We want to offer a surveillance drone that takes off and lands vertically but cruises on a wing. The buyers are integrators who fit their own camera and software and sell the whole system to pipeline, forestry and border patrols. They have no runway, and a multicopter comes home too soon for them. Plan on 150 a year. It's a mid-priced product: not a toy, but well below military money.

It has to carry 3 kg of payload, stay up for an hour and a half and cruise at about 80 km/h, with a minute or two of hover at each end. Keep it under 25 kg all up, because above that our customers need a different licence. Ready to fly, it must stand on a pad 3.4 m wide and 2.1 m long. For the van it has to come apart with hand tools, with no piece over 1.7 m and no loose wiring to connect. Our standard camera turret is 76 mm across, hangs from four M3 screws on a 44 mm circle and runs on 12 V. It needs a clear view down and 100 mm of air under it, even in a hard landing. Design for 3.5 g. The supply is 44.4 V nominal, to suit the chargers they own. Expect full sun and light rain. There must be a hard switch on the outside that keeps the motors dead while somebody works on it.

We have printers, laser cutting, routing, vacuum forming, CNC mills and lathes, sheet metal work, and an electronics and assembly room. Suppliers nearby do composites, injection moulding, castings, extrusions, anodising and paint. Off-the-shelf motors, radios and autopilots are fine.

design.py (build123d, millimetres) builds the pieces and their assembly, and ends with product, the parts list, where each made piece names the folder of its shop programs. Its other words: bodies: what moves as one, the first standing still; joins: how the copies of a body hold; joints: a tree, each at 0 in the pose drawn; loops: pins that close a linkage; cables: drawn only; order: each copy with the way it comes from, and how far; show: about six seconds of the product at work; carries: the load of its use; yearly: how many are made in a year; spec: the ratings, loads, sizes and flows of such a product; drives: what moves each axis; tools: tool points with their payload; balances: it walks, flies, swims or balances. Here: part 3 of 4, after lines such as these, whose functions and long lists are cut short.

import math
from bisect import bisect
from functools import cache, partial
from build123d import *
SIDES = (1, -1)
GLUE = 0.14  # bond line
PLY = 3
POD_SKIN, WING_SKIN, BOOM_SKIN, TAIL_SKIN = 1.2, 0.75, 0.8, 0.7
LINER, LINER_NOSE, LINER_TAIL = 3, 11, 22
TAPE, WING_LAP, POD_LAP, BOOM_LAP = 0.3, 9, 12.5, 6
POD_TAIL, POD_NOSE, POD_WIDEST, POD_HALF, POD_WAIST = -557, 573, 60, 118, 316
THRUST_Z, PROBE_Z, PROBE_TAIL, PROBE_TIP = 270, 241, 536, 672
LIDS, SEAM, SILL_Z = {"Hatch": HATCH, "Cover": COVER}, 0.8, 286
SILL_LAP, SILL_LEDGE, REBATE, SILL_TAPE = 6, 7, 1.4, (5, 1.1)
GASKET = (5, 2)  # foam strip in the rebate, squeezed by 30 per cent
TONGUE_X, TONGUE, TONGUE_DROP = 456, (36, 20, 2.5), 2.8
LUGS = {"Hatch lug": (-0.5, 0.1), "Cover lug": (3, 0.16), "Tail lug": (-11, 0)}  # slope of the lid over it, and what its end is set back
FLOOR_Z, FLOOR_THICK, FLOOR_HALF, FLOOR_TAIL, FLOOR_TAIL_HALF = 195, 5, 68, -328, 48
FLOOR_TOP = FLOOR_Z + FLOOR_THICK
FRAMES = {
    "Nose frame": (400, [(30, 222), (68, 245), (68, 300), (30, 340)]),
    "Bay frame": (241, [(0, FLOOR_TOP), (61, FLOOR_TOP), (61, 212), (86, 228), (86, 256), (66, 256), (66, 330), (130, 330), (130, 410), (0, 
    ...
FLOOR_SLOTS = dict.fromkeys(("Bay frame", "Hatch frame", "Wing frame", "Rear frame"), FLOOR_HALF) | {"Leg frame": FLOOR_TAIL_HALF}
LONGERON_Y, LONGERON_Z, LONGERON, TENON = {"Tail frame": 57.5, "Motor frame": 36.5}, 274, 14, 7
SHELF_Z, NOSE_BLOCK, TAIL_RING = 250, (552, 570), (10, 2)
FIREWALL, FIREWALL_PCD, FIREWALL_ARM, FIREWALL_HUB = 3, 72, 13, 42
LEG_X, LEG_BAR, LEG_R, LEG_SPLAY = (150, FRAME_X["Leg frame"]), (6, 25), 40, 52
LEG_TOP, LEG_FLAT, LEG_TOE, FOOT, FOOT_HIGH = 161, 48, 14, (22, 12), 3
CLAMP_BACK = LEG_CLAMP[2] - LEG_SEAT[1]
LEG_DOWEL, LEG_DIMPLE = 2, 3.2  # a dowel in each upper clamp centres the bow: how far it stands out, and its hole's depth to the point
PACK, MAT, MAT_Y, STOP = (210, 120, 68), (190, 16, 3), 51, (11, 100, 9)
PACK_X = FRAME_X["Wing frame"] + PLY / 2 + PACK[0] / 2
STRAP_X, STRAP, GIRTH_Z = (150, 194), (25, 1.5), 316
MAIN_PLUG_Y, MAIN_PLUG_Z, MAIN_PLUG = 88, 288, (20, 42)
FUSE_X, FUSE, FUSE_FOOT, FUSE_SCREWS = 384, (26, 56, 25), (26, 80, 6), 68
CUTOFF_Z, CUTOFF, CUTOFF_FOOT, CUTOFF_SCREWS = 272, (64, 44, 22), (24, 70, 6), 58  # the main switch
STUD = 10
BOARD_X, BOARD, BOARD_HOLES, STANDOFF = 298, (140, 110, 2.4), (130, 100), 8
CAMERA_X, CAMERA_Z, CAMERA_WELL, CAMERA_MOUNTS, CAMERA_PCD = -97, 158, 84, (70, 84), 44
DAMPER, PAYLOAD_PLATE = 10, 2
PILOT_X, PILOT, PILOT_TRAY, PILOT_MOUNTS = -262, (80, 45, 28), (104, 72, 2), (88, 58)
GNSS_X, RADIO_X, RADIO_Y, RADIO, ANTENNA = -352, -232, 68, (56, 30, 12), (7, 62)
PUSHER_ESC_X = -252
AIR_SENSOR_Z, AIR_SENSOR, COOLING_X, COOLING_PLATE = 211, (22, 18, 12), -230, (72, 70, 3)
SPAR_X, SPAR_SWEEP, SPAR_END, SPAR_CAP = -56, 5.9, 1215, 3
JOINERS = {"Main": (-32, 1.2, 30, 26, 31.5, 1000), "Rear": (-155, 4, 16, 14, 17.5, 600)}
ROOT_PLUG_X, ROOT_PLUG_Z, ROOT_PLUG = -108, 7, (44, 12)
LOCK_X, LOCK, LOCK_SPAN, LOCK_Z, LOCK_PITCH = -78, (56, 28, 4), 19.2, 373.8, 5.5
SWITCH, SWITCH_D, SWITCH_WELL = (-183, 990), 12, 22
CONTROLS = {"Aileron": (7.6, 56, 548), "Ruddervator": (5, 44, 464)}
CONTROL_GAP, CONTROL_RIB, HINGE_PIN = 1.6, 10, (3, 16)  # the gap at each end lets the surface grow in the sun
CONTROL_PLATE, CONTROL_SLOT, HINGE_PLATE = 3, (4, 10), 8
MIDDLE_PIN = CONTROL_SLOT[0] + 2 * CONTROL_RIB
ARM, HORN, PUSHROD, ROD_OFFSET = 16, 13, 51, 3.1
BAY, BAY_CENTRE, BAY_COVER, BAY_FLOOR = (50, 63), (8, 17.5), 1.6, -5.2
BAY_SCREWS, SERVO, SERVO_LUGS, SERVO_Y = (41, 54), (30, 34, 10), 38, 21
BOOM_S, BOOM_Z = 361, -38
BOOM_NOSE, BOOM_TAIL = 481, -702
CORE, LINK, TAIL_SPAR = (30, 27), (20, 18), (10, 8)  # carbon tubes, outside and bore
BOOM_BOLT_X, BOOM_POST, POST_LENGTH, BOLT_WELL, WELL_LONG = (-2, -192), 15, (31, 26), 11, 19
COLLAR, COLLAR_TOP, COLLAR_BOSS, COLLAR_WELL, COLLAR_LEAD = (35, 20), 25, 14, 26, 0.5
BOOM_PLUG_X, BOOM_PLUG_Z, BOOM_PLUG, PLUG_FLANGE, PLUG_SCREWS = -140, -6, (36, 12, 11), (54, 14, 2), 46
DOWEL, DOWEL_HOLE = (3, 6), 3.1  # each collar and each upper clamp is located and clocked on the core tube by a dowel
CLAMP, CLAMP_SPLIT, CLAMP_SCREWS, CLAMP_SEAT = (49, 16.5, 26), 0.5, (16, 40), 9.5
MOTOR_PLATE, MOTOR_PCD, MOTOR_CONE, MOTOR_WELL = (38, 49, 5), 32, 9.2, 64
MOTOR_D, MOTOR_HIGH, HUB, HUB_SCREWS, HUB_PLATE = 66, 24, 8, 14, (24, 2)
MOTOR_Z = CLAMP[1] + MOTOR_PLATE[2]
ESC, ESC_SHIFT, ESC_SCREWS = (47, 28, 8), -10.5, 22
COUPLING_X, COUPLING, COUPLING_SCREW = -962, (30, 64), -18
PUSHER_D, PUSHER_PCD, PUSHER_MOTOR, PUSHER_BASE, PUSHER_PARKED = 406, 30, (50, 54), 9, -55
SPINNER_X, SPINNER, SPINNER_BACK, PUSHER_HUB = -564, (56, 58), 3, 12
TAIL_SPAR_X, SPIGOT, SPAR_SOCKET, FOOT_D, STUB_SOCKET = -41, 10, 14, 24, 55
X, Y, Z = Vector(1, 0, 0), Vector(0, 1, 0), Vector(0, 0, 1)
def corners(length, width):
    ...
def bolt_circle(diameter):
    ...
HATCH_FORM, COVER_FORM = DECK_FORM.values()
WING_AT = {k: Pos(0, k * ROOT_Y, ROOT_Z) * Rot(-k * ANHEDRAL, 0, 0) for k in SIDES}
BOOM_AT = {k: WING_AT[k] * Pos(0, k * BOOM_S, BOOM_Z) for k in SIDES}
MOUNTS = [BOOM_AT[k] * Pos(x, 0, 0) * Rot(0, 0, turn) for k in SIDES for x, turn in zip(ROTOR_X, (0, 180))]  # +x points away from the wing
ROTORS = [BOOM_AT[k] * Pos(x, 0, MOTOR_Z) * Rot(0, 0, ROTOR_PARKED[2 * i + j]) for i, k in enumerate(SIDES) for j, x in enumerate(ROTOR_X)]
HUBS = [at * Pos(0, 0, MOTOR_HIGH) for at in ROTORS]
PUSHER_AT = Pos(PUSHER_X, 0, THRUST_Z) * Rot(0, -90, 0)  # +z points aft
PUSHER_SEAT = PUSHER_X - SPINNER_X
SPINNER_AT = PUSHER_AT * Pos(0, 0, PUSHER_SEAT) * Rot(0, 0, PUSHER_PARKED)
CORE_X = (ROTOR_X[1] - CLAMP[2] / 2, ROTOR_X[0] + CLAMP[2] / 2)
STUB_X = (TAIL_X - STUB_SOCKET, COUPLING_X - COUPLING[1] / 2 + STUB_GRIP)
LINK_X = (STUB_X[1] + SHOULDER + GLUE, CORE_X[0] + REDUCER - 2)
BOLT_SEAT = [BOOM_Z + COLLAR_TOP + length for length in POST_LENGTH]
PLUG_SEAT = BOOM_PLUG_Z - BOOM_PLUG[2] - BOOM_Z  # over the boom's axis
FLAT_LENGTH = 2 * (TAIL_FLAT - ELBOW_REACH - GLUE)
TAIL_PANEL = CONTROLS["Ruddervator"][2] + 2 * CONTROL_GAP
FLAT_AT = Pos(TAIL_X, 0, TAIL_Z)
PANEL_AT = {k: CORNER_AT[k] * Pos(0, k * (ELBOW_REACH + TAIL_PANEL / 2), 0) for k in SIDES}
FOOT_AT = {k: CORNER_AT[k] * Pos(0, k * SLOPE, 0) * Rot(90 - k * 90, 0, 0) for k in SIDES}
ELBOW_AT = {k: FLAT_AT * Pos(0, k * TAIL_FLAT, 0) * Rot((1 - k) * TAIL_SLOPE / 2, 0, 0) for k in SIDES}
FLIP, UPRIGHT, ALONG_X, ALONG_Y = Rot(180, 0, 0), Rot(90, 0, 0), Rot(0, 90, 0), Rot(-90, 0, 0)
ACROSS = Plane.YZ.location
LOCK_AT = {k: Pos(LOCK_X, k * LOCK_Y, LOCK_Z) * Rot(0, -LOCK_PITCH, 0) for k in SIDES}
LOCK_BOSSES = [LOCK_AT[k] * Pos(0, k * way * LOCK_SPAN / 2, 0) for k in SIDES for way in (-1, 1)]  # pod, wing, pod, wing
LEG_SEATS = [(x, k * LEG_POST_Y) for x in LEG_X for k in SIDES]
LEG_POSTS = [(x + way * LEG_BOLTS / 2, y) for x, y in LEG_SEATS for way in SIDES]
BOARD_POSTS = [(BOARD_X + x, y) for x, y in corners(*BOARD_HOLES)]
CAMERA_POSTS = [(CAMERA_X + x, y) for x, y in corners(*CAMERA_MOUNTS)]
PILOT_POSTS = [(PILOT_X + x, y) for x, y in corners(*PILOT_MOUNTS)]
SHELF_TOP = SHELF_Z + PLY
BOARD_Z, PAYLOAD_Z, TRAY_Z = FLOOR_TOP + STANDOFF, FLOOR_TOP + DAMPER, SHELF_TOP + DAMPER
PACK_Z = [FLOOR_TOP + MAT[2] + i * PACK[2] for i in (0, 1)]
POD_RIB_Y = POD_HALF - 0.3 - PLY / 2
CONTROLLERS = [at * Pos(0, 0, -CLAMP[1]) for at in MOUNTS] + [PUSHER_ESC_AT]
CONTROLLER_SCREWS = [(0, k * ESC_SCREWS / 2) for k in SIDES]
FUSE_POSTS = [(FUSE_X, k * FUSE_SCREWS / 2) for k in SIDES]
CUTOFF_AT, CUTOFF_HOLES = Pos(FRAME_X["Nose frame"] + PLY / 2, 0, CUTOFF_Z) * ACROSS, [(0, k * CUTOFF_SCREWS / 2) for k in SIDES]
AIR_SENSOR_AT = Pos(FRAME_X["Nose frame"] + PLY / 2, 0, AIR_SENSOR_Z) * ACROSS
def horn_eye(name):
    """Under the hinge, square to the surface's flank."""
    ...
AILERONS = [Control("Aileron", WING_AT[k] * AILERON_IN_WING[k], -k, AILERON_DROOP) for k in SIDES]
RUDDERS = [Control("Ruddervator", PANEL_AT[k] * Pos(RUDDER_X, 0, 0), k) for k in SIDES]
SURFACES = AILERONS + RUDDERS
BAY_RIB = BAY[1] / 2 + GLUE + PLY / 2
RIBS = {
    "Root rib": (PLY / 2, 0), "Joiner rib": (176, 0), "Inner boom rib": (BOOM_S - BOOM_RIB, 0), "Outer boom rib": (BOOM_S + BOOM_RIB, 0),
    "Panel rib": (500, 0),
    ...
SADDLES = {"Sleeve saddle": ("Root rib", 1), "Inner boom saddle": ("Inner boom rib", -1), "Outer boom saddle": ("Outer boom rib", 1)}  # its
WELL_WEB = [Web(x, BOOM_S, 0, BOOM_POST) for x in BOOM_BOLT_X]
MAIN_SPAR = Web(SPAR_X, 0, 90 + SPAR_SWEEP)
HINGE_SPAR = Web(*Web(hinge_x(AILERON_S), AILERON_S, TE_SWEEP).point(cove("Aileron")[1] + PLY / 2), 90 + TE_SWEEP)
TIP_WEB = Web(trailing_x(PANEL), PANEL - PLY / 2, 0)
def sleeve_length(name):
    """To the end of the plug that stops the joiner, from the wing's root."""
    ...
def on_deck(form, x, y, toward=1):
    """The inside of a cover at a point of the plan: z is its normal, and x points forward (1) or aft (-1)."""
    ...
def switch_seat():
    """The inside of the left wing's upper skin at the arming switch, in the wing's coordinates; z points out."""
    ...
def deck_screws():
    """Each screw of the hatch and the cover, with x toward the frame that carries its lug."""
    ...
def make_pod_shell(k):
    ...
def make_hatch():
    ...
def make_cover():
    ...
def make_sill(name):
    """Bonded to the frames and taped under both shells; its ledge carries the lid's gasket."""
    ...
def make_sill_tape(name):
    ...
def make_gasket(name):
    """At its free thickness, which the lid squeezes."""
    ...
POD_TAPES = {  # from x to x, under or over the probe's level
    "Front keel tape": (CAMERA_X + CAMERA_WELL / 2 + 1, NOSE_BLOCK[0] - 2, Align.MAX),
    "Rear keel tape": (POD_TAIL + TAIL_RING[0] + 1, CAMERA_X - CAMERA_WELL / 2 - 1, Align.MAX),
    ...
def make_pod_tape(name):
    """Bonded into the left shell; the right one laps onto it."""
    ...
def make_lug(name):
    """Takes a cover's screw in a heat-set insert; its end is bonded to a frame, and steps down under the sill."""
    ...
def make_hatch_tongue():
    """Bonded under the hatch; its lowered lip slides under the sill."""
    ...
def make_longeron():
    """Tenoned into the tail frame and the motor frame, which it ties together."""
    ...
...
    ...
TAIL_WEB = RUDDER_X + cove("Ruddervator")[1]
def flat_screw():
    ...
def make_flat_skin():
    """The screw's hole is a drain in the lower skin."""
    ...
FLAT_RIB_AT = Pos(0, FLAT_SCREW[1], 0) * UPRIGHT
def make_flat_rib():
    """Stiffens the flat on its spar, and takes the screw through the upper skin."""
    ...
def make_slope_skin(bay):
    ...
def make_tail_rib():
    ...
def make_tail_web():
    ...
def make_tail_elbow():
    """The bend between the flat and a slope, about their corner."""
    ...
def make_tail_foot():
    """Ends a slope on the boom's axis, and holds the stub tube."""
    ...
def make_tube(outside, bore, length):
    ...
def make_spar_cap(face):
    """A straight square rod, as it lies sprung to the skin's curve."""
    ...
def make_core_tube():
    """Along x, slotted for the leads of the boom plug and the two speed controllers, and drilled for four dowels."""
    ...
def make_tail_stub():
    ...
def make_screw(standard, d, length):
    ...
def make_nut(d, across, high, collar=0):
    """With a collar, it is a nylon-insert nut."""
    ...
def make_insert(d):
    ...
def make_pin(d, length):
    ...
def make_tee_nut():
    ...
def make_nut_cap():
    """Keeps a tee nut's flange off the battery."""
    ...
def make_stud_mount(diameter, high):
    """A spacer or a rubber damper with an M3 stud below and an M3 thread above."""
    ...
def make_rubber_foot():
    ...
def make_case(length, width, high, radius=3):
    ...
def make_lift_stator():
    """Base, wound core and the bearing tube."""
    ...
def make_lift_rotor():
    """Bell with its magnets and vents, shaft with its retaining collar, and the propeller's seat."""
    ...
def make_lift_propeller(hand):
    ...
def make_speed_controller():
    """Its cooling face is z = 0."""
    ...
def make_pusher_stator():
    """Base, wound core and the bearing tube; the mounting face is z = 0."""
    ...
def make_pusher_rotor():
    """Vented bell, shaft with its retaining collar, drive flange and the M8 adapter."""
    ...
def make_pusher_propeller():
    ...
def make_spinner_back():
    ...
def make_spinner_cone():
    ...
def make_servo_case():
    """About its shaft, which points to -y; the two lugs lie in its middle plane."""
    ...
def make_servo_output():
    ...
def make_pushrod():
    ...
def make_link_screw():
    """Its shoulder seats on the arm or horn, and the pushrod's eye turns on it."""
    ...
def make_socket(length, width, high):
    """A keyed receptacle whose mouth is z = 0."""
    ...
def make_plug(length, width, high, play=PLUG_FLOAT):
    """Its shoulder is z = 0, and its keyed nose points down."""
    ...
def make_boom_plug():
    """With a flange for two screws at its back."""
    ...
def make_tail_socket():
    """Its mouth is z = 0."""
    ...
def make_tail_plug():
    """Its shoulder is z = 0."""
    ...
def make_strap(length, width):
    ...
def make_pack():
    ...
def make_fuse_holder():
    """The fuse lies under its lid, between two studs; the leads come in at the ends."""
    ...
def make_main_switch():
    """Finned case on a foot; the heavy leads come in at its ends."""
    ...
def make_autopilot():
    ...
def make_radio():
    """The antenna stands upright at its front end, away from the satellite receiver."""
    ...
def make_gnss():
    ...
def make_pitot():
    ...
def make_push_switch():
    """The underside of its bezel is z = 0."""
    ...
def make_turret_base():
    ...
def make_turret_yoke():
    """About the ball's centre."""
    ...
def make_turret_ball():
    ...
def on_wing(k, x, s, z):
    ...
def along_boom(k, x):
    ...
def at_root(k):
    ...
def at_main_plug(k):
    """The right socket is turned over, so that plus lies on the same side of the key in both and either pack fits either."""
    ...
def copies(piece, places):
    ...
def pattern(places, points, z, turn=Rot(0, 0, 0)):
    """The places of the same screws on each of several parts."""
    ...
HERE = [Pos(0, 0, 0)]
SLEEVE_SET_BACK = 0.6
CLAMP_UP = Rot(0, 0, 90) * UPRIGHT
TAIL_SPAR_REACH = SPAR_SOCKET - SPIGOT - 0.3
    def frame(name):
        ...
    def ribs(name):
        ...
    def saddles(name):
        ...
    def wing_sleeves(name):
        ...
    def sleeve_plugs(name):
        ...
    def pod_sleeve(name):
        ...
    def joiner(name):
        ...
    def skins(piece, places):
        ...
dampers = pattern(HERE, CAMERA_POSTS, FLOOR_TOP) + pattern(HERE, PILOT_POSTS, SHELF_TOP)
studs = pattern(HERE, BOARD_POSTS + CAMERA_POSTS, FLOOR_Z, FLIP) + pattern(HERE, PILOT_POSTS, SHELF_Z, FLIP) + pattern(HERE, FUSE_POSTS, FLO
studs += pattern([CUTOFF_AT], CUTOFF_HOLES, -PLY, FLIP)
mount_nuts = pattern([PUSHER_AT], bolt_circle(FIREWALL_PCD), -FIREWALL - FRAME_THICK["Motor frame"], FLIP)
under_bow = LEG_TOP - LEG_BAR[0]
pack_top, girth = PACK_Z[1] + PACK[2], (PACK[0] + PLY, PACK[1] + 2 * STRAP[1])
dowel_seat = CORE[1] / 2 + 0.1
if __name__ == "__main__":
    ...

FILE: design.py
    lugs = [at * Pos(0, 0, -0.45) for at in deck_screws()]
    turret = Pos(CAMERA_X, 0, CAMERA_Z)
    tail_spar = TAIL_PANEL + 2 * TAIL_SPAR_REACH
    flat_spar = FLAT_LENGTH + 2 * TAIL_SPAR_REACH

    assembly = Compound(children=[
        Pos(0, 0, FLOOR_Z) * make_floor(),  # Floor-1
        Pos(0, 0, 0) * make_pod_shell(1),  # Left pod shell-1
        Pos(0, 0, 0) * make_pod_shell(-1),  # Right pod shell-1
        Pos(0, 0, 0) * make_hatch(),  # Hatch-1
        Pos(0, 0, 0) * make_cover(),  # Cover-1
        on_deck(HATCH_FORM, TONGUE_X, 0) * Pos(0, 0, -0.5) * make_hatch_tongue(),  # Hatch tongue-1
        *copies(make_lug("Hatch lug"), lugs[:2]),  # Hatch lug
        *copies(make_lug("Cover lug"), lugs[2:4]),  # Cover lug
        lugs[4] * make_lug("Tail lug"),  # Tail lug-1
        *copies(make_insert(4), [at * Pos(0, 0, -0.1) for at in deck_screws()]),  # Lug insert
        *copies(make_tube(8, 4.1, 1), [at * Pos(0, 0, POD_SKIN) for at in deck_screws()]),  # Sealing washer
        *copies(make_screw("ISO7380", 4, 10), [at * Pos(0, 0, POD_SKIN + 0.8) for at in deck_screws()]),  # Cover screw
        Pos(0, 0, 0) * make_sill("Hatch"),  # Hatch sill-1
        Pos(0, 0, 0) * make_sill("Cover"),  # Cover sill-1
        Pos(0, 0, 0) * make_sill_tape("Hatch"),  # Hatch sill tape-1
        Pos(0, 0, 0) * make_sill_tape("Cover"),  # Cover sill tape-1
        Pos(0, 0, 0) * make_gasket("Hatch"),  # Hatch gasket-1
        Pos(0, 0, 0) * make_gasket("Cover"),  # Cover gasket-1
        Pos(0, 0, 0) * make_pod_tape("Front keel tape"),  # Front keel tape-1
        Pos(0, 0, 0) * make_pod_tape("Rear keel tape"),  # Rear keel tape-1
        Pos(0, 0, 0) * make_pod_tape("Nose tape"),  # Nose tape-1
        Pos(0, 0, 0) * make_pod_tape("Crown tape"),  # Crown tape-1
        Pos(0, 0, 0) * make_pod_tape("Tail tape"),  # Tail tape-1
        Pos(0, 0, 0) * make_nose_block(),  # Nose block-1
        Pos(0, 0, 0) * make_tail_ring(),  # Tail ring-1
        frame("Nose frame"),  # Nose frame-1
        frame("Bay frame"),  # Bay frame-1
        frame("Hatch frame"),  # Hatch frame-1
        frame("Wing frame"),  # Wing frame-1
        frame("Rear frame"),  # Rear frame-1
        frame("Leg frame"),  # Leg frame-1
        frame("Tail frame"),  # Tail frame-1
        frame("Motor frame"),  # Motor frame-1
        *copies(make_longeron(), [Pos(0, 0, LONGERON_Z) * Rot(90 - k * 90, 0, 0) for k in SIDES]),  # Longeron
        PUSHER_AT * Pos(0, 0, -FIREWALL) * make_firewall(),  # Firewall-1
        *copies(make_screw("ISO7380", 4, 16), pattern([PUSHER_AT], bolt_circle(FIREWALL_PCD), 0)),  # Mount bolt
        *copies(make_tube(9, 4.3, 0.8), mount_nuts),  # Mount washer
        *copies(make_nut(4, 7, 3.2, 1.8), [at * Pos(0, 0, 0.8) for at in mount_nuts]),  # Mount nut
        *copies(make_pod_rib(), [Pos(0, k * POD_RIB_Y + PLY / 2, 0) * UPRIGHT for k in SIDES]),  # Pod rib
        pod_sleeve("Main"),  # Main pod sleeve-1
        pod_sleeve("Rear"),  # Rear pod sleeve-1
        joiner("Main"),  # Main joiner-1
        joiner("Rear"),  # Rear joiner-1
        Pos(0, 0, SHELF_Z) * make_shelf(),  # Shelf-1
        Pos(POD_NOSE + GLUE, 0, PROBE_Z) * ALONG_X * make_probe_socket(),  # Probe socket-1
        Pos(PROBE_TAIL, 0, PROBE_Z) * ALONG_X * make_pitot(),  # Pitot probe-1

        *copies(make_landing_bow(), [Pos(x, 0, 0) for x in LEG_X]),  # Landing bow
        *copies(make_leg_clamp(), pattern(HERE, LEG_SEATS, LEG_TOP) + pattern(HERE, LEG_SEATS, under_bow, FLIP)),  # Leg clamp
        *copies(make_pin(*DOWEL), pattern(HERE, LEG_SEATS, LEG_TOP - LEG_DOWEL)),  # Leg dowel
        *copies(make_leg_post(), pattern(HERE, LEG_POSTS, LEG_TOP + CLAMP_BACK)),  # Leg post
        *copies(make_tee_nut(), pattern(HERE, LEG_POSTS, FLOOR_TOP)),  # Tee nut
        *copies(make_nut_cap(), pattern(HERE, LEG_POSTS[:4], FLOOR_TOP + 1.2)),  # Nut cap
        *copies(make_screw("ISO4762", 5, 50), pattern(HERE, LEG_POSTS, under_bow - CLAMP_BACK, FLIP)),  # Leg bolt
        *copies(make_rubber_foot(), [Pos(x, k * (leg_toe() - LEG_TOE / 2), FOOT_HIGH) for x in LEG_X for k in SIDES]),  # Rubber foot

        Pos(PACK_X + (PACK[0] + STOP[0]) / 2 + 0.5, 0, FLOOR_TOP) * make_battery_stop(),  # Battery stop-1
        *copies(make_battery_mat(), [Pos(PACK_X, k * MAT_Y, FLOOR_TOP) for k in SIDES]),  # Battery mat
        *copies(make_pack(), [Pos(PACK_X, 0, z) for z in PACK_Z]),  # Battery pack
        *copies(make_strap(PACK[1], pack_top - FLOOR_Z), [Pos(x, 0, (FLOOR_Z + pack_top) / 2) * ACROSS for x in STRAP_X]),  # Battery strap
        Pos(PACK_X - PLY / 2, 0, GIRTH_Z) * make_strap(*girth),  # Girth strap-1
        *copies(make_socket(*MAIN_PLUG[::-1], 22), [at_main_plug(k) for k in SIDES]),  # Battery socket
        *copies(make_plug(*MAIN_PLUG[::-1], 24, play=-0.03), [at_main_plug(k) for k in SIDES]),  # Battery plug
        Pos(FUSE_X, 0, FLOOR_TOP) * make_fuse_holder(),  # Main fuse-1
        CUTOFF_AT * make_main_switch(),  # Main switch-1
        *copies(make_screw("ISO7380", 3, 16), pattern(HERE, FUSE_POSTS, FLOOR_TOP + FUSE_FOOT[2]) + pattern([CUTOFF_AT], CUTOFF_HOLES, CUTOFF_FOOT[2])),  # Holder screw
        Pos(BOARD_X, 0, BOARD_Z) * make_power_board(),  # Power board-1
        *copies(make_stud_mount(5.5, STANDOFF), pattern(HERE, BOARD_POSTS, FLOOR_TOP)),  # Board spacer
        *copies(make_screw("ISO7380", 3, 6), pattern(HERE, BOARD_POSTS, BOARD_Z + BOARD[2])),  # Board screw
        *copies(make_stud_mount(10, DAMPER), dampers),  # Damper
        *copies(make_tube(7, 3.2, 0.5), studs),  # Stud washer
        *copies(make_nut(3, 5.5, 2.4, 1.6), [at * Pos(0, 0, 0.5) for at in studs]),  # Stud nut
        Pos(CAMERA_X, 0, PAYLOAD_Z) * make_payload_plate(),  # Payload plate-1
        Pos(PILOT_X, 0, TRAY_Z) * make_pilot_tray(),  # Autopilot tray-1
        *copies(make_screw("ISO7380", 3, 6), pattern(HERE, CAMERA_POSTS, PAYLOAD_Z + PAYLOAD_PLATE) + pattern(HERE, PILOT_POSTS, TRAY_Z + PILOT_TRAY[2])),  # Damper screw
        Pos(CAMERA_X, 0, PAYLOAD_Z) * make_turret_base(),  # Turret base-1
        turret * make_turret_yoke(),  # Turret yoke-1
        turret * make_turret_ball(),  # Camera ball-1
        *copies(make_screw("ISO7380", 3, 6), pattern([Pos(CAMERA_X, 0, 0)], bolt_circle(CAMERA_PCD), PAYLOAD_Z + PAYLOAD_PLATE)),  # Turret screw
        Pos(PILOT_X, 0, TRAY_Z + PILOT_TRAY[2]) * make_autopilot(),  # Autopilot-1
        Pos(GNSS_X, 0, SHELF_TOP) * make_gnss(),  # GNSS receiver-1
        Pos(RADIO_X, RADIO_Y, SHELF_TOP) * make_radio(),  # Data radio-1
        Pos(RADIO_X, -RADIO_Y, SHELF_TOP) * make_radio(),  # Control receiver-1
        AIR_SENSOR_AT * make_case(*AIR_SENSOR),  # Airspeed sensor-1
        WING_AT[1] * switch_seat() * Pos(0, 0, WING_SKIN + 0.9) * make_push_switch(),  # Arming switch-1
        WING_AT[1] * switch_seat() * Pos(0, 0, WING_SKIN - 0.1) * make_tube(SWITCH_D + 3, SWITCH_D + 0.1, 1),  # Switch seal-1
        WING_AT[1] * switch_seat() * Pos(0, 0, -0.08) * FLIP * make_nut(SWITCH_D, 14, 2),  # Switch nut-1

        Pos(PUSHER_ESC_X, 0, FLOOR_TOP) * make_cooling_plate(),  # Cooling plate-1
        *copies(make_speed_controller(), CONTROLLERS),  # Speed controller
        *copies(make_screw("ISO4762", 2.5, 10), pattern(CONTROLLERS, CONTROLLER_SCREWS, 2.5 - ESC[2], FLIP)),  # Controller screw
        PUSHER_AT * make_pusher_stator(),  # Pusher stator-1
        PUSHER_AT * make_pusher_rotor(),  # Pusher rotor-1
        *copies(make_screw("ISO7380", 4, 10), pattern([PUSHER_AT], bolt_circle(PUSHER_PCD), -FIREWALL, FLIP)),  # Firewall screw
        SPINNER_AT * make_spinner_back(),  # Spinner back-1
        SPINNER_AT * Pos(0, 0, SPINNER_BACK + PUSHER_HUB) * FLIP * make_pusher_propeller(),  # Pusher propeller-1
        SPINNER_AT * Pos(0, 0, SPINNER_BACK + PUSHER_HUB) * make_tube(16, 8.4, 1.6),  # Propeller washer-1
        SPINNER_AT * Pos(0, 0, SPINNER_BACK + PUSHER_HUB + 1.6) * make_nut(8, 13, 6.8, 2.4),  # Propeller nut-1
        SPINNER_AT * make_spinner_cone(),  # Spinner cone-1
        SPINNER_AT * Pos(0, 0, SPINNER[1] - 6) * make_screw("ISO4762", 3, 20),  # Spinner screw-1

        WING_AT[1] * make_wing_skin(1, 1),  # Left upper wing skin-1
        WING_AT[1] * make_wing_skin(-1, 1),  # Left lower wing skin-1
        WING_AT[-1] * make_wing_skin(1, -1),  # Right upper wing skin-1
        WING_AT[-1] * make_wing_skin(-1, -1),  # Right lower wing skin-1
        WING_AT[1] * make_liner(1, "nose", 1),  # Left upper nose liner-1
        WING_AT[1] * make_liner(1, "rear", 1),  # Left upper rear liner-1
        WING_AT[1] * make_switch_liner(),  # Left upper outer liner-1
        WING_AT[1] * make_liner(-1, "nose", 1),  # Left lower nose liner-1
        WING_AT[1] * make_liner(-1, "rear", 1),  # Left lower rear liner-1
        WING_AT[1] * make_liner(-1, "outer", 1),  # Left lower outer liner-1
        WING_AT[-1] * make_liner(1, "nose", -1),  # Right upper nose liner-1
        WING_AT[-1] * make_liner(1, "rear", -1),  # Right upper rear liner-1
        WING_AT[-1] * make_liner(1, "outer", -1),  # Right upper outer liner-1
        WING_AT[-1] * make_liner(-1, "nose", -1),  # Right lower nose liner-1
        WING_AT[-1] * make_liner(-1, "rear", -1),  # Right lower rear liner-1
        WING_AT[-1] * make_liner(-1, "outer", -1),  # Right lower outer liner-1
        WING_AT[1] * make_wing_tape(1),  # Left wing tape-1
        WING_AT[-1] * make_wing_tape(-1),  # Right wing tape-1
        *ribs("Root rib"),  # Root rib
        *ribs("Joiner rib"),  # Joiner rib
        *ribs("Inner boom rib"),  # Inner boom rib
        *ribs("Outer boom rib"),  # Outer boom rib
        *ribs("Panel rib"),  # Panel rib
        *ribs("Inner hinge rib"),  # Inner hinge rib
        *ribs("Inner nose rib"),  # Inner nose rib
        *ribs("Inner servo rib"),  # Inner servo rib
        *ribs("Outer servo rib"),  # Outer servo rib
        *ribs("Outer nose rib"),  # Outer nose rib
        *ribs("Outer hinge rib"),  # Outer hinge rib
        *ribs("Tip rib"),  # Tip rib
        *copies(make_tip_plug(), [TIP_WEB.at(k) for k in SIDES]),  # Tip plug
        *copies(make_main_spar(), [MAIN_SPAR.at(k) for k in SIDES]),  # Main spar

        *copies(make_spar_cap(1), [MAIN_SPAR.at(k) for k in SIDES]),  # Upper spar cap
        *copies(make_spar_cap(-1), [MAIN_SPAR.at(k) for k in SIDES]),  # Lower spar cap
        *saddles("Sleeve saddle"),  # Sleeve saddle
        *saddles("Inner boom saddle"),  # Inner boom saddle
        *saddles("Outer boom saddle"),  # Outer boom saddle
        *copies(make_hinge_spar(), [HINGE_SPAR.at(k) for k in SIDES]),  # Hinge spar
        *wing_sleeves("Main"),  # Main wing sleeve
        *wing_sleeves("Rear"),  # Rear wing sleeve
        *sleeve_plugs("Main"),  # Main sleeve plug
        *sleeve_plugs("Rear"),  # Rear sleeve plug
        *copies(make_socket(*ROOT_PLUG, 16), [at_root(k) for k in SIDES]),  # Root socket
        *copies(make_plug(*ROOT_PLUG, 14), [at_root(k) for k in SIDES]),  # Root plug
        *copies(make_lock_boss(), LOCK_BOSSES),  # Lock boss
        *copies(make_insert(3), LOCK_BOSSES),  # Lock insert
        *copies(make_root_lock(), LOCK_AT.values()),  # Root lock
        *copies(make_screw("ISO10642", 3, 10), [at * Pos(0, 0, LOCK[2]) for at in LOCK_BOSSES]),  # Lock screw
        *copies(make_boom_post(POST_LENGTH[0]), [on_wing(k, BOOM_BOLT_X[0], BOOM_S, BOOM_Z + COLLAR_TOP) for k in SIDES]),  # Front boom post
        *copies(make_boom_post(POST_LENGTH[1]), [on_wing(k, BOOM_BOLT_X[1], BOOM_S, BOOM_Z + COLLAR_TOP) for k in SIDES]),  # Rear boom post
        *copies(make_bolt_well(0), [WELL_WEB[0].at(k) for k in SIDES]),  # Front bolt well
        *copies(make_bolt_well(1), [WELL_WEB[1].at(k) for k in SIDES]),  # Rear bolt well
        *copies(make_tube(10, 5.3, 1), [on_wing(k, x, BOOM_S, z) for k in SIDES for x, z in zip(BOOM_BOLT_X, BOLT_SEAT)]),  # Boom washer
        *copies(make_screw("ISO7380", 5, 40), [on_wing(k, BOOM_BOLT_X[0], BOOM_S, BOLT_SEAT[0] + 1) for k in SIDES]),  # Front boom bolt
        *copies(make_screw("ISO7380", 5, 35), [on_wing(k, BOOM_BOLT_X[1], BOOM_S, BOLT_SEAT[1] + 1) for k in SIDES]),  # Rear boom bolt
        *copies(make_socket(BOOM_PLUG[0], BOOM_POST, 24), [on_wing(k, BOOM_PLUG_X, BOOM_S, BOOM_PLUG_Z) * FLIP for k in SIDES]),  # Boom socket

        *skins(make_control_skin("Aileron"), [c.surface for c in AILERONS]),  # Aileron skin
        *copies(make_control_rib("Aileron"), [at * UPRIGHT for c in AILERONS for at in c.ribs]),  # Aileron rib
        *skins(make_control_skin("Ruddervator"), [c.surface for c in RUDDERS]),  # Ruddervator skin
        *copies(make_control_rib("Ruddervator"), [at * UPRIGHT for c in RUDDERS for at in c.ribs]),  # Ruddervator rib
        *copies(make_pin(*HINGE_PIN), [at for c in SURFACES for at in c.pins]),  # Hinge pin
        *copies(make_pin(HINGE_PIN[0], MIDDLE_PIN), [c.knuckle * Pos(0, -MIDDLE_PIN / 2, 0) * ALONG_Y for c in SURFACES]),  # Middle pin
        *copies(make_middle_hinge("Aileron"), [c.knuckle * UPRIGHT for c in AILERONS]),  # Aileron hinge
        *copies(make_middle_hinge("Ruddervator"), [c.knuckle * UPRIGHT for c in RUDDERS]),  # Ruddervator hinge
        *copies(make_horn("Aileron"), [c.middle * UPRIGHT for c in AILERONS]),  # Aileron horn
        *copies(make_horn("Ruddervator"), [c.middle * UPRIGHT for c in RUDDERS]),  # Ruddervator horn
        *copies(make_servo_frame(), [c.bay for c in SURFACES]),  # Servo frame
        *copies(make_servo_cover(), [c.bay for c in SURFACES]),  # Servo cover
        *copies(make_screw("TAPPING", 2.2, 6.5), pattern([c.bay for c in SURFACES], corners(*BAY_SCREWS), -BAY_COVER, FLIP)),  # Bay screw
        *copies(make_servo_case(), [c.servo for c in SURFACES]),  # Servo case
        *copies(make_servo_output(), [c.arm for c in SURFACES]),  # Servo arm
        *copies(make_screw("TAPPING", 2.2, 6.5), pattern([c.bay for c in SURFACES], SERVO_SCREWS, 1 - BAY_FLOOR)),  # Servo screw
        *copies(make_pushrod(), [c.rod for c in SURFACES]),  # Pushrod
        *copies(make_link_screw(), [at for c in SURFACES for at in c.eyes]),  # Link screw
        *copies(make_nut(2, 4, 1.6), [at * Pos(0, 0, -3.2 - CONTROL_PLATE) * FLIP for c in SURFACES for at in c.eyes]),  # Link nut

        *copies(make_core_tube(), BOOM_AT.values()),  # Core tube
        *copies(make_fairing(1), BOOM_AT.values()),  # Upper fairing
        *copies(make_fairing(-1), BOOM_AT.values()),  # Lower fairing
        *copies(make_boom_tape(1), BOOM_AT.values()),  # Left fairing tape
        *copies(make_boom_tape(-1), BOOM_AT.values()),  # Right fairing tape
        *copies(make_boom_tip(), [BOOM_AT[k] * Pos(BOOM_NOSE - 2 + GLUE, 0, 0) * ACROSS for k in SIDES]),  # Boom tip
        *copies(make_boom_collar(), [BOOM_AT[k] * Pos(x - COLLAR[1] / 2, 0, 0) * ACROSS for k in SIDES for x in BOOM_BOLT_X]),  # Boom collar
        *copies(make_pin(*DOWEL), pattern(BOOM_AT.values(), [(x, dowel_seat) for x in BOOM_BOLT_X], 0, ALONG_Y)),  # Collar dowel
        *copies(make_pin(*DOWEL), pattern(MOUNTS, [(0, 0)], dowel_seat)),  # Clamp dowel
        *copies(make_plug_saddle(), [BOOM_AT[k] * Pos(BOOM_PLUG_X, 0, 0) for k in SIDES]),  # Plug saddle
        *copies(make_boom_plug(), [on_wing(k, BOOM_PLUG_X, BOOM_S, BOOM_PLUG_Z) * FLIP for k in SIDES]),  # Boom plug
        *copies(make_screw("TAPPING", 2.2, 6.5), pattern([BOOM_AT[k] * Pos(BOOM_PLUG_X, 0, 0) for k in SIDES], PLUG_HOLES, PLUG_SEAT + PLUG_FLANGE[2])),  # Plug screw
        *copies(make_tube_clamp(), [at * turn * CLAMP_UP for at in MOUNTS for turn in (Rot(0, 0, 0), FLIP)]),  # Tube clamp
        *copies(make_screw("ISO4762", 3, 30), pattern(MOUNTS, corners(*CLAMP_SCREWS), -CLAMP_SEAT, FLIP)),  # Clamp screw
        *copies(make_motor_plate(), [at * Pos(0, 0, CLAMP[1]) for at in MOUNTS]),  # Motor plate
        *copies(make_screw("ISO10642", 4, 10), pattern(MOUNTS, bolt_circle(MOTOR_PCD), CLAMP[1], FLIP)),  # Motor screw
        *copies(make_lift_stator(), [at * Pos(0, 0, MOTOR_Z) for at in MOUNTS]),  # Lift stator
        *copies(make_lift_rotor(), ROTORS),  # Lift rotor
        *copies(make_lift_propeller(-1), [HUBS[0], HUBS[3]]),  # Clockwise propeller
        *copies(make_lift_propeller(1), [HUBS[1], HUBS[2]]),  # Anticlockwise propeller
        *copies(make_hub_plate(), [at * Pos(0, 0, HUB) for at in HUBS]),  # Hub plate
        *copies(make_screw("ISO7380", 3, 16), pattern(HUBS, [(k * HUB_SCREWS / 2, 0) for k in SIDES], HUB + HUB_PLATE[1])),  # Hub screw
        *copies(make_reducer_bush(), [along_boom(k, LINK_X[1]) * FLIP for k in SIDES]),  # Reducer bush
        *copies(make_tube(*LINK, LINK_X[1] - LINK_X[0]), [along_boom(k, LINK_X[0]) for k in SIDES]),  # Tail link
        *copies(make_tail_coupling(), [along_boom(k, COUPLING_X - COUPLING[1] / 2) for k in SIDES]),  # Tail coupling
        *copies(make_screw("ISO7380", 4, 30), [BOOM_AT[k] * Pos(COUPLING_X + COUPLING_SCREW, 0, -COUPLING[0] / 2) * FLIP for k in SIDES]),  # Coupling screw
        *copies(make_tail_socket(), [along_boom(k, STUB_X[1]) for k in SIDES]),  # Tail socket
        *copies(make_tail_plug(), [along_boom(k, STUB_X[1]) for k in SIDES]),  # Tail plug

        *copies(make_tail_stub(), [along_boom(k, STUB_X[0]) for k in SIDES]),  # Tail stub
        *copies(make_tail_foot(), FOOT_AT.values()),  # Tail foot
        *copies(make_tail_elbow(), ELBOW_AT.values()),  # Tail elbow
        *skins(make_flat_skin(), [FLAT_AT]),  # Flat skin
        FLAT_AT * FLAT_RIB_AT * make_flat_rib(),  # Flat rib-1
        FLAT_AT * flat_screw() * Pos(0, 0, TAIL_SKIN + 0.05) * make_screw("TAPPING", 2.9, 9.5),  # Flat screw-1
        FLAT_AT * Pos(TAIL_SPAR_X, -flat_spar / 2, 0) * ALONG_Y * make_tube(*TAIL_SPAR, flat_spar),  # Flat spar-1
        *copies(make_slope_skin(False), PANEL_AT.values()),  # Outer slope skin
        *copies(make_slope_skin(True), [at * FLIP for at in PANEL_AT.values()]),  # Inner slope skin
        *copies(make_tube(*TAIL_SPAR, tail_spar), [at * Pos(TAIL_SPAR_X, -tail_spar / 2, 0) * ALONG_Y for at in PANEL_AT.values()]),  # Slope spar
        *copies(make_tail_rib(), [at * Pos(0, way * BAY_RIB, 0) * UPRIGHT for at in PANEL_AT.values() for way in SIDES]),  # Tail rib
        *copies(make_tail_web(), [PANEL_AT[k] * Pos(TAIL_WEB + (1 - k) * PLY / 2, 0, 0) * Rot(0, 0, 90 - k * 90) * ACROSS for k in SIDES]),  # Tail web
    ])


# Pieces

WHITE, BLACK_ALLOY, CARBON = "#e6ecf5 paint", "black anodised aluminium", "#1b1d22 plastic"
ALLOY, HARD_ALLOY, PLYWOOD = "aluminium 6061-T6", "aluminium 7075-T6", "plywood"


def made(material, finish, *names):
    return {name: {"folder": name.lower().replace(" ", "_"), "material": material, "finish": finish} for name in names}


def bought(name, finish, material, grams, *threads):
    return {"bought": name, "finish": finish, "material": material, "grams": grams, **({"threads": list(threads)} if threads else {})}


def thread(d, start, end, male=False):
    return {"male": male, "d": d, "pitch": {2: 0.4, 2.5: 0.45, 3: 0.5, 4: 0.7, 5: 0.8, 8: 1.25, 12: 0.75}[d], "from": list(start), "to": list(end)}


def tapped(d, points, start, end):
    return [thread(d, (x, y, start), (x, y, end)) for x, y in points]


def carbon_tube(outside, bore, length, work=""):
    grams = math.pi / 4 * (outside ** 2 - bore ** 2) * length * 1.55e-3
    return bought(f"roll-wrapped carbon tube {outside:g} x {bore:g}, cut to {length:.0f}{work}", CARBON, "carbon fibre", round(grams))


def glass_tape(width, length):
    return bought(f"glass joining tape {width} x {TAPE}, cut to {length:.0f}", "#d9dcc8 plastic", "glass fibre", round(width * length * TAPE * 1.7e-3, 1))


HAND, FACE = ("Left", "Right"), ("upper", "lower")
LINER_AREA = {"nose": 0.045, "rear": 0.05, "outer": 0.17}  # square metres, at 340 g each
LIFT_MOTOR = "brushless outrunner motor 6012, 170 rpm/V, 44 V 45 A 2000 W, on two shielded ball bearings"
PUSH_MOTOR = "brushless outrunner motor 4030, 200 rpm/V, 44 V 45 A 2000 W, on two ball bearings, M8 adapter"
SERVO_NAME = "digital wing servo 10 mm, 7.4 V 1.2 A, 1.06 N m, metal gears, ball-bearing output"
TURRET = "camera turret with pan and tilt servo motors, daylight and thermal, 12 V 12 W, with slip ring"
pieces = {
    **made("ASA", WHITE, "Left pod shell", "Right pod shell", "Hatch", "Cover", "Left upper wing skin", "Left lower wing skin",
           "Right upper wing skin", "Right lower wing skin", "Aileron skin", "Ruddervator skin", "Upper fairing", "Lower fairing",
           "Flat skin", "Outer slope skin", "Inner slope skin", "Tail elbow", "Tail foot"),
    **made("ASA", "#e6ecf5 plastic", "Nose block", "Tail ring", "Hatch tongue", *LUGS, "Lock boss", "Tip plug", "Boom tip", "Aileron rib", "Ruddervator rib",
           "Servo frame", "Servo cover", "Hatch sill", "Cover sill", "Front bolt well", "Rear bolt well", "Plug saddle", "Flat rib"),
    **made(PLYWOOD, "plywood", "Floor", *FRAMES, "Pod rib", "Shelf", "Battery stop", "Longeron", "Main spar", *SADDLES, "Main sleeve plug", "Rear sleeve plug",
           "Tail rib", *[n for n in RIBS if "hinge" not in n]),
    **made(PLYWOOD, WHITE, "Inner hinge rib", "Outer hinge rib", "Hinge spar", "Tail web"),
    **made("phenolic laminate", "dark grey plastic", "Autopilot tray", "Aileron horn", "Ruddervator horn", "Aileron hinge", "Ruddervator hinge"),
    **made("rubber EPDM", "black rubber", "Battery mat"),
    **made(ALLOY, "aluminium", "Payload plate", "Cooling plate", "Leg post", "Leg clamp", "Front boom post", "Rear boom post", "Reducer bush", "Probe socket"),
    **made(HARD_ALLOY, WHITE, "Landing bow"),
    **made(ALLOY, BLACK_ALLOY, "Firewall", "Root lock", "Hub plate", "Motor plate", "Tube clamp", "Boom collar", "Tail coupling"),
    **made("FR4", "green", "Power board"),
    # Every machine screw that has no nylon-insert nut goes in with medium thread locker, which isn't listed
    **{name: {"bought": standard} for standard, names in {
        "ISO7380 M3x6": ("Board screw", "Damper screw", "Turret screw"), "ISO7380 M3x16": ("Hub screw", "Holder screw"), "ISO7380 M4x10": ("Cover screw", "Firewall screw"),
        "ISO7380 M4x16": ("Mount bolt",), "ISO7380 M4x30": ("Coupling screw",), "ISO7380 M5x35": ("Rear boom bolt",), "ISO7380 M5x40": ("Front boom bolt",),
        "ISO4762 M2.5x10": ("Controller screw",),
        "ISO4762 M3x20": ("Spinner screw",), "ISO4762 M3x30": ("Clamp screw",), "ISO4762 M5x50": ("Leg bolt",),
        "ISO10642 M3x10": ("Lock screw",), "ISO10642 M4x10": ("Motor screw",), "TAPPING 2.2x6.5": ("Bay screw", "Servo screw", "Plug screw"),
        "TAPPING 2.9x9.5": ("Flat screw",), "ISO10511 M4": ("Mount nut",), "ISO7089 M4": ("Mount washer",),
        "ISO4032 M2": ("Link nut",), "ISO10511 M3": ("Stud nut",), "ISO7040 M8": ("Propeller nut",), "ISO7089 M3": ("Stud washer",),
        "ISO7089 M5": ("Boom washer",), "ISO7089 M8": ("Propeller washer",), "ISO2338 3x16": ("Hinge pin",),
        "ISO2338 3x24": ("Middle pin",), "ISO2338 3x6": ("Collar dowel", "Clamp dowel", "Leg dowel"),
        "INSERT M3x6": ("Lock insert",), "INSERT M4x6": ("Lug insert",),
    }.items() for name in names},
    **{f"{name} joiner": carbon_tube(tube, bore, length) for name, (_, _, tube, bore, _, length) in JOINERS.items()},
    **{f"{name} pod sleeve": carbon_tube(sleeve, tube + 0.1, 2 * POD_HALF + 2) for name, (_, _, tube, _, sleeve, _) in JOINERS.items()},
    **{f"{name} wing sleeve": carbon_tube(sleeve, tube + 0.1, sleeve_length(name) - SLEEVE_SET_BACK) for name, (_, _, tube, _, sleeve, _) in JOINERS.items()},
    "Core tube": carbon_tube(*CORE, CORE_X[1] - CORE_X[0], ", slotted and drilled by its maker"),
    "Tail link": carbon_tube(*LINK, LINK_X[1] - LINK_X[0]),
    "Tail stub": carbon_tube(*LINK, STUB_X[1] - STUB_X[0], ", cross-drilled by its maker"),
    **{f"{name} spar cap": bought(f"pultruded carbon rod {SPAR_CAP} x {SPAR_CAP}, cut to {SPAR_END - PLY}", CARBON, "carbon fibre", 17) for name in ("Upper", "Lower")},
    "Flat spar": carbon_tube(*TAIL_SPAR, FLAT_LENGTH + 2 * TAIL_SPAR_REACH),
    "Slope spar": carbon_tube(*TAIL_SPAR, TAIL_PANEL + 2 * TAIL_SPAR_REACH),
    **{f"{hand} {face} {bay} liner": bought(f"rigid PVC core foam sheet {LINER}, 60 kg/m3, glass-faced on one side, cut to the wing's plan by its supplier",
                                            "#d9d2b0 plastic", "PVC core foam", round(340 * area))
       for hand in HAND for face in FACE for bay, area in LINER_AREA.items()},
    **{f"{hand} wing tape": glass_tape(25, 1.03 * (WING_TAPE_S[-1] - WING_TAPE_S[0])) for hand in HAND},
    **{f"{hand} fairing tape": glass_tape(2 * BOOM_LAP, BOOM_TAPE_X[-1] - BOOM_TAPE_X[0]) for hand in HAND},
    **{name: glass_tape(round(2 * POD_LAP), end - start) for name, (start, end, _) in POD_TAPES.items()},
    **{f"{name} gasket": bought(f"self-adhesive closed-cell EPDM foam strip {GASKET[0]} x {GASKET[1]}, cut to 1100", "black rubber", "foam", 2) for name in LIDS},
    **{f"{name} sill tape": bought(f"acrylic foam bonding tape {SILL_TAPE[0]} x {SILL_TAPE[1]}, cut to 1150", "grey plastic", "acrylic", 5) for name in LIDS},
    "Sealing washer": bought("EPDM sealing washer 4 x 8 x 1", "grey rubber", "rubber EPDM", 0.1),
    "Arming switch": bought("sealed stop button 12 mm, latching, 24 V 2 A", "red plastic", "PA6", 6, thread(SWITCH_D, (0, 0, 0), (0, 0, -16), True)),
    "Rubber foot": bought(f"self-adhesive rubber bumper {FOOT[0]} x {FOOT[1]} x {FOOT_HIGH}", "black rubber", "rubber EPDM", 0.9),
    "Switch seal": bought("EPDM panel seal 12 x 15 x 1", "black rubber", "rubber EPDM", 0.1),
    "Switch nut": bought("panel nut M12 x 0.75", "brass", "brass", 1, thread(SWITCH_D, (0, 0, 0), (0, 0, 2))),
    "Tee nut": bought("tee nut M5 x 8", "zinc steel", "steel", 3, thread(5, (0, 0, 1.2), (0, 0, -8))),  # its four prongs aren't drawn
    "Nut cap": bought("self-adhesive insulating disc 20 x 0.5", "black plastic", "PC", 0.2),
    "Board spacer": bought("male-female spacer M3 x 8, stud 10", "brass", "brass", 1.5, thread(3, (0, 0, 0), (0, 0, -STUD), True), *tapped(3, [(0, 0)], STANDOFF, STANDOFF - 6)),
    "Damper": bought("male-female vibration mount 10 x 10, M3, stud 10", "black rubber", "steel", 2.5, thread(3, (0, 0, 0), (0, 0, -STUD), True), *tapped(3, [(0, 0)], DAMPER, DAMPER - 6)),
    "Battery pack": bought("high-energy lithium polymer pack 6S 22.2 V 38 Ah, 190 A, with cell protection and thermistor", "dark grey plastic", "lithium polymer", 3600),
    "Battery strap": bought("hook-and-loop battery strap 25 x 600", "black fabric", "fabric", 14),
    "Girth strap": bought("hook-and-loop battery strap 25 x 800, with buckle", "black fabric", "fabric", 19),
    "Battery socket": bought("anti-spark panel socket, two 10 mm poles, 180 A, 300 A peak", "black plastic", "PA6", 36),
    "Battery plug": bought("anti-spark plug, two 10 mm poles, 180 A, 300 A peak", "black plastic", "PA6", 36),
    "Main fuse": bought("bolt-down MIDI fuse 175 A 58 V, in a holder with a lid", "black plastic", "PA6", 50),
    "Main switch": bought("solid-state main switch 60 V, 200 A, 400 A peak, with soft start, off while its button's loop is open", BLACK_ALLOY, "aluminium", 110),
    "Root socket": bought("blind-mate wing socket, floating contacts, 2 poles 90 A and 11 signal pins", "black plastic", "PA6", 16),
    "Root plug": bought("blind-mate wing plug, 2 poles 90 A and 11 signal pins", "black plastic", "PA6", 16),
    "Boom socket": bought("blind-mate boom socket, floating contacts, 2 poles 90 A and 7 signal pins", "black plastic", "PA6", 16),
    "Boom plug": bought("blind-mate boom plug with flange, 2 poles 90 A and 7 signal pins", "black plastic", "PA6", 14),
    "Tail socket": bought("concentric servo socket, 3 poles 5 A", "black plastic", "PA6", 5),
    "Tail plug": bought("concentric servo plug, 3 poles 5 A", "black plastic", "PA6", 4),
    "Autopilot": bought("autopilot 5 V 3 W, three inertial units, two barometers, 14 outputs", "orange plastic", "aluminium", 75),
    "GNSS receiver": bought("GNSS receiver with compass, 5 V 0.6 W", "black plastic", "ABS", 40),
    "Data radio": bought("telemetry and video radio 2.4 GHz, 12 V 4 W, with antenna", "dark grey plastic", "aluminium", 60),
    "Control receiver": bought("control receiver 900 MHz, 5 V 0.5 W, with antenna", "black plastic", "ABS", 25),
    "Airspeed sensor": bought("differential pressure sensor 5 V 0.05 W", "black plastic", "ABS", 6),
    "Pitot probe": bought("pitot-static probe 6 x 136", "aluminium", "aluminium", 9),
    "Turret base": bought(TURRET, "dark grey paint", "aluminium", 80, *tapped(3, bolt_circle(CAMERA_PCD), 0, -6)),
    "Turret yoke": bought(TURRET, "light grey paint", "aluminium", 120),
    "Camera ball": bought(TURRET, "dark grey paint", "aluminium", 200),
    "Speed controller": bought("brushless speed controller 12S 50 V 80 A, with electric brake", "black paint", "aluminium", 35),
    "Lift stator": bought(LIFT_MOTOR, "dark grey paint", "steel", 200, *tapped(4, bolt_circle(MOTOR_PCD), 0, 7)),
    "Lift rotor": bought(LIFT_MOTOR, BLACK_ALLOY, "aluminium", 130, *tapped(3, [(k * HUB_SCREWS / 2, 0) for k in SIDES], MOTOR_HIGH, MOTOR_HIGH - 7)),
    "Clockwise propeller": bought("carbon propeller 21 x 6.3, clockwise", "#2c3548 plastic", "carbon fibre", 55),
    "Anticlockwise propeller": bought("carbon propeller 21 x 6.3, anticlockwise", "#2c3548 plastic", "carbon fibre", 55),
    "Pusher stator": bought(PUSH_MOTOR, "dark grey paint", "steel", 260, *tapped(4, bolt_circle(PUSHER_PCD), 0, 8.5)),
    "Pusher rotor": bought(PUSH_MOTOR, BLACK_ALLOY, "steel", 190, thread(8, (0, 0, PUSHER_SEAT + 11), (0, 0, PUSHER_SEAT + 37), True),
                           thread(3, (0, 0, PUSHER_SEAT + 37), (0, 0, PUSHER_SEAT + 27))),
    "Pusher propeller": bought("beech pusher propeller 16 x 10", "maple", "beech", 45),
    "Spinner back": bought("spinner backplate 56, bore 8", BLACK_ALLOY, "aluminium", 17),
    "Spinner cone": bought("two-blade spinner cone 56", "black plastic", "PA6", 14),
    "Servo case": bought(SERVO_NAME, "dark grey paint", "aluminium", 26),
    "Servo arm": bought(SERVO_NAME, BLACK_ALLOY, "aluminium", 2, thread(2, (0, -CONTROL_PLATE / 2, -ARM), (0, CONTROL_PLATE / 2, -ARM))),
    "Link screw": bought("stainless hex socket shoulder screw 3 x 3.2, M2 x 5", "stainless steel", "stainless steel", 0.5, thread(2, (0, 0, -3.2), (0, 0, -8.2), True)),
    "Pushrod": bought("M2.5 pushrod with two ball links, bore 3, set to 51 between centres", "dark grey plastic", "steel", 3),
}
pieces["Motor plate"]["threads"] = tapped(3, corners(*CLAMP_SCREWS), 0, MOTOR_PLATE[2])
pieces["Cooling plate"]["threads"] = tapped(2.5, CONTROLLER_SCREWS, 0, COOLING_PLATE[2])
for name in CONTROLS:
    pieces[f"{name} horn"]["threads"] = tapped(2, [horn_eye(name)], -CONTROL_PLATE / 2, CONTROL_PLATE / 2)


def of(piece, *numbers):
    return [f"{piece}-{n}" for n in numbers]


def group_of(piece, index, count):
    """The copies that belong to the index-th of several equal sets."""
    return of(piece, *range(index * count + 1, (index + 1) * count + 1))


def glued(first, *others):
    return [[first, other, "glue"] for other in others]


def put(names, way=None, travel=60, **more):
    names = [names] if isinstance(names, str) else names
    return {"put": names, **({"from": [round(v, 5) for v in way], "travel": travel} if way is not None else {}), **more}


def built(name, steps, way=None, travel=60, **more):
    return [{"group": name, "steps": steps}, put("@" + name, way, travel, **more)]


def axis(place, way=Z):
    """A direction of a place's own, in the aircraft's."""
    return (place * Pos(way)).position - place.position


def hinge(name, on, moves, place, way=Z, **more):
    return {"name": name, "type": "hinge", "on": on, "moves": moves, "at": list(place.position), "axis": list(axis(place, way)), **more}


ROTOR_NAMES = ("left front rotor", "left rear rotor", "right front rotor", "right rear rotor")
PROPELLERS = ("Clockwise propeller-1", "Anticlockwise propeller-1", "Anticlockwise propeller-2", "Clockwise propeller-2")
SURFACE_NAMES = ("left aileron", "right aileron", "left ruddervator", "right ruddervator")
SERVO_TRAVEL = {"Aileron": 28, "Ruddervator": 31}  # gives 20 and 25 degrees each way at the surface, whose hinge follows through the rod
SHELLS = ["Left pod shell-1", "Right pod shell-1"]
LID_LUGS = [*of("Hatch lug", 1, 2), *of("Cover lug", 1, 2), "Tail lug-1"]

bodies = {"airframe": []}
joints, loops, drives, joins = [], [], [], []

for i, name in enumerate(ROTOR_NAMES):
    bodies[name] = [f"Lift rotor-{i + 1}", PROPELLERS[i], f"Hub plate-{i + 1}", *group_of("Hub screw", i, 2)]
    joints.append(hinge(name, "airframe", name, ROTORS[i]))
    drives.append({"joint": name, "by": [f"Lift stator-{i + 1}", f"Lift rotor-{i + 1}"], "rated": 1.5, "peak": 2.4, "speed": 6500 * 6})

bodies["pusher"] = [f"{name}-1" for name in ("Pusher rotor", "Spinner back", "Pusher propeller", "Propeller washer", "Propeller nut", "Spinner cone", "Spinner screw")]
joints.append(hinge("pusher", "airframe", "pusher", PUSHER_AT))
drives.append({"joint": "pusher", "by": ["Pusher stator-1", "Pusher rotor-1"], "rated": 1.4, "peak": 2.1, "speed": 7500 * 6})

for i, (name, control) in enumerate(zip(SURFACE_NAMES, SURFACES)):
    skin, rib = group_of(f"{control.name} skin", i % 2, 2), group_of(f"{control.name} rib", i % 2, 5)
    horn, pin = f"{control.name} horn-{i % 2 + 1}", f"Middle pin-{i + 1}"
    at_arm, at_horn = zip(group_of("Link screw", i, 2), group_of("Link nut", i, 2))
    travel = SERVO_TRAVEL[control.name]
    bodies |= {name: [*skin, *rib, horn, pin, *at_horn], f"{name} servo": [f"Servo arm-{i + 1}", *at_arm], f"{name} rod": [f"Pushrod-{i + 1}"]}
    joints += [hinge(f"{name} servo", "airframe", f"{name} servo", control.shaft, Y, range=[-travel, travel]),
               hinge(f"{name} rod", f"{name} servo", f"{name} rod", control.rod * Pos(PUSHROD, 0, 0), Y),
               hinge(name, "airframe", name, control.hinge, Y)]
    loops.append({"between": [f"{name} rod", name], "at": list(control.rod.position), "axis": list(axis(control.rod, Y))})
    drives.append({"joint": f"{name} servo", "by": [f"Servo case-{i + 1}", f"Servo arm-{i + 1}"], "rated": 0.7, "peak": 1.06, "speed": 400})
    joins += glued(*skin, *rib, horn) + glued(skin[1], *rib, horn) + glued(horn, rib[2]) + glued(pin, *rib[3:])

bodies |= {"turret": ["Turret yoke-1"], "camera": ["Camera ball-1"]}
joints += [hinge("camera pan", "airframe", "turret", Pos(CAMERA_X, 0, CAMERA_Z)),
           hinge("camera tilt", "turret", "camera", Pos(CAMERA_X, 0, CAMERA_Z), -Y, range=[-90, 20])]
drives += [{"joint": "camera pan", "by": ["Turret base-1", "Turret yoke-1"], "rated": 0.08, "peak": 0.15, "speed": 60},
           {"joint": "camera tilt", "by": ["Turret yoke-1", "Camera ball-1"], "rated": 0.05, "peak": 0.1, "speed": 60}]


# The pod: a bonded frame, closed by two shells
joins += glued("Floor-1", *[f"{name}-1" for name in FLOOR_SLOTS], "Nose frame-1", "Battery stop-1", *of("Battery mat", 1, 2), "Cooling plate-1")
joins += glued("Shelf-1", "Rear frame-1", "Leg frame-1", "Tail frame-1") + [[f"{name}-1", longeron, "glue"] for name in LONGERON_Y for longeron in of("Longeron", 1, 2)]
joins += glued("Hatch sill-1", "Hatch frame-1", "Hatch sill tape-1", "Hatch gasket-1")
joins += glued("Cover sill-1", "Wing frame-1", "Rear frame-1", "Tail frame-1", "Cover sill tape-1", "Cover gasket-1")
joins += glued("Shelf-1", "GNSS receiver-1", "Data radio-1", "Control receiver-1") + glued("Autopilot tray-1", "Autopilot-1") + glued("Nose frame-1", "Airspeed sensor-1")
joins += glued(*SHELLS) + glued("Probe socket-1", "Nose block-1", "Pitot probe-1") + glued("Hatch-1", "Hatch tongue-1")
joins += glued("Hatch frame-1", *of("Hatch lug", 1, 2)) + glued("Wing frame-1", *of("Cover lug", 1, 2)) + glued("Tail frame-1", "Tail lug-1")
joins += glued("Bay frame-1", *of("Battery socket", 1, 2))
joins += [[lug, f"Lug insert-{n}", "press"] for n, lug in enumerate(LID_LUGS, 1)]
joins += [[f"Lock boss-{n}", f"Lock insert-{n}", "press"] for n in range(1, 5)] + [["Floor-1", nut, "press"] for nut in group_of("Tee nut", 0, 8)]
joins += [[f"Tee nut-{n}", f"Nut cap-{n}", "glue"] for n in range(1, 5)]
joins += [[strap, held, "tie"] for strap in of("Battery strap", 1, 2) for held in ("Floor-1", *of("Battery pack", 1, 2))]
joins += [["Girth strap-1", "Wing frame-1", "tie"]]
joins += [[f"Battery socket-{n}", f"Battery plug-{n}", "press"] for n in (1, 2)]
for i, shell in enumerate(SHELLS):
    joins += glued(shell, *[f"{name}-1" for name in (*FRAMES, *POD_TAPES)], *[f"{name} sill tape-1" for name in LIDS], "Nose block-1", "Tail ring-1", f"Pod rib-{i + 1}")
    joins += glued(f"Pod rib-{i + 1}", "Main pod sleeve-1", "Rear pod sleeve-1", "Wing frame-1", f"Root socket-{i + 1}", f"Lock boss-{2 * i + 1}")
    joins += glued(f"Landing bow-{i + 1}", *group_of("Rubber foot", i, 2))
    joins += [[clamp, dowel, "glue"] for clamp, dowel in zip(group_of("Leg clamp", i, 2), group_of("Leg dowel", i, 2))]


def with_insert(holder, insert, place, way=None, **more):
    return built(holder.lower(), [put(holder), put(insert, axis(place), 20)], way, 40, **more)


def pod_order():
    screws = deck_screws()
    steps = [put("Floor-1"), put("Battery stop-1", Z, 20), put(of("Battery mat", 1, 2), Z, 10),
             put("Wing frame-1", -X, 360), put("Rear frame-1", -X, 170), put("Leg frame-1", -X), put("Hatch frame-1", X, 330), put("Bay frame-1", X, 200),
             put("Nose frame-1", X), put("Cooling plate-1", Z, 20), put(group_of("Tee nut", 0, 8), Z, 220), put(of("Nut cap", 1, 2, 3, 4), Z, 10),
             put("Shelf-1", -X), put("Tail frame-1", -X), put(of("Longeron", 1, 2), -X, 20), put("Motor frame-1", -X, 20), put("Firewall-1", -X, 20),
             put(group_of("Mount bolt", 0, 4), -X, 20), put(group_of("Mount washer", 0, 4), X, 15), put(group_of("Mount nut", 0, 4), X, 15),
             put(of("Board spacer", 1, 2, 3, 4) + group_of("Damper", 0, 8), Z, 20), put("Main fuse-1", Z, 200), put(of("Holder screw", 1, 2), Z, 20),
             put("Main switch-1", X, 30), put(of("Holder screw", 3, 4), X, 20),
             put(group_of("Stud washer", 0, 14), -Z, 15), put(group_of("Stud nut", 0, 14), -Z, 15), put(of("Stud washer", 15, 16), -X, 15), put(of("Stud nut", 15, 16), -X, 15),
             put(of("Battery socket", 1, 2), -X, 30), put("Airspeed sensor-1", X, 20)]
    for n, (lug, way) in enumerate(zip(LID_LUGS, (X, X, -X, -X, X))):
        steps += with_insert(lug, f"Lug insert-{n + 1}", screws[n], way)
    for i, k in enumerate(SIDES):
        steps += [put(f"Pod rib-{i + 1}", Y * k), put(f"Root socket-{i + 1}", Y * k, 30)]
    shell = [put(SHELLS[0]), put([f"{name}-1" for name in POD_TAPES], -Y, 30)]
    bosses = [with_insert(f"Lock boss-{n}", f"Lock insert-{n}", LOCK_AT[k], path=[list(axis(LOCK_AT[k]) * -12), [0, -k * 60, 0], [0, 0, 100]])
              for n, k in zip((1, 3), SIDES)]
    return steps + [
        *[put([f"{name} {piece}-1" for name in LIDS], Z) for piece in ("sill", "sill tape")],
        put(["Main pod sleeve-1", "Rear pod sleeve-1"], Y, 260), *built("left shell", shell, Y, 150),
        put(["Nose block-1", "Tail ring-1"], -Y, 80), put(SHELLS[1], -Y, 150), put(["Hatch gasket-1", "Cover gasket-1"], Z, 20),
        put(["Pusher stator-1", "Pusher rotor-1"], -X, 80), put(group_of("Firewall screw", 0, 4), path=[[145, 0, 0], [0, 0, 110]]),
        put("Speed controller-5", path=[[0, 0, 10], [-20, 0, 0], [0, 0, 180]]), put(group_of("Controller screw", 4, 2), Z, 20),
        put("Power board-1", Z, 200), put(of("Board screw", 1, 2, 3, 4), Z, 20),
        *bosses[0], *bosses[1], put("Probe socket-1", X, 40), put("Pitot probe-1", X),
        put(group_of("Leg post", 0, 8), -Z, 40), put(group_of("Leg clamp", 0, 4), -Z, 20), put(group_of("Leg dowel", 0, 4), -Z, 10),
        put(of("Landing bow", 1, 2), -Z), put(group_of("Leg clamp", 1, 4), -Z, 20),
        put(group_of("Leg bolt", 0, 8), -Z), put(group_of("Rubber foot", 0, 4), -Z, 10), put("GNSS receiver-1", path=[[0, 0, 15], [12, 0, 0], [0, 0, 110]]),
        put("Data radio-1", path=[[0, 0, 15], [0, -12, 0], [0, 0, 130]]), put("Control receiver-1", path=[[0, 0, 15], [0, 12, 0], [0, 0, 130]]),
        put("Autopilot tray-1", Z, 130), put(of("Damper screw", 5, 6, 7, 8), Z, 20), put("Autopilot-1", Z, 130),
        *built("camera", [put(["Turret base-1", "Turret yoke-1", "Camera ball-1"]), put("Payload plate-1", Z), put(group_of("Turret screw", 0, 4), Z, 20)], Z, 280),
        put(group_of("Damper screw", 0, 4), Z, 20)]


def surface_group(i):
    control = SURFACES[i]
    upper, lower = group_of(f"{control.name} skin", i % 2, 2)
    ribs, up, along = group_of(f"{control.name} rib", i % 2, 5), axis(control.surface), axis(control.hinge, Y * control.hand)
    knuckle = [put(ribs[4]), put(f"Middle pin-{i + 1}", along, 30), put(f"{control.name} hinge-{i % 2 + 1}", along, 20), put(ribs[3], along, 20)]
    return [put(lower), put(ribs[:3], up, 20), put(f"{control.name} horn-{i % 2 + 1}", up, 40), *built(f"knuckle {i + 1}", knuckle, up, 20), put(upper, up, 20)]


def servo_order(i):
    control, n = SURFACES[i], i + 1
    up, across = axis(control.bay), axis(control.hinge, Y) * -control.hand
    unit = [put([f"Servo case-{n}", f"Servo arm-{n}"]), put(f"Servo cover-{n}", -up, 30), put(group_of("Servo screw", i, 2), up, 15)]
    return [*built(f"servo {n}", unit, -up, 30), put(group_of("Bay screw", i, 4), -up, 15), put(f"Pushrod-{n}", across, 10),
            put(group_of("Link screw", i, 2), across, 10), put(group_of("Link nut", i, 2), -across, 5)]
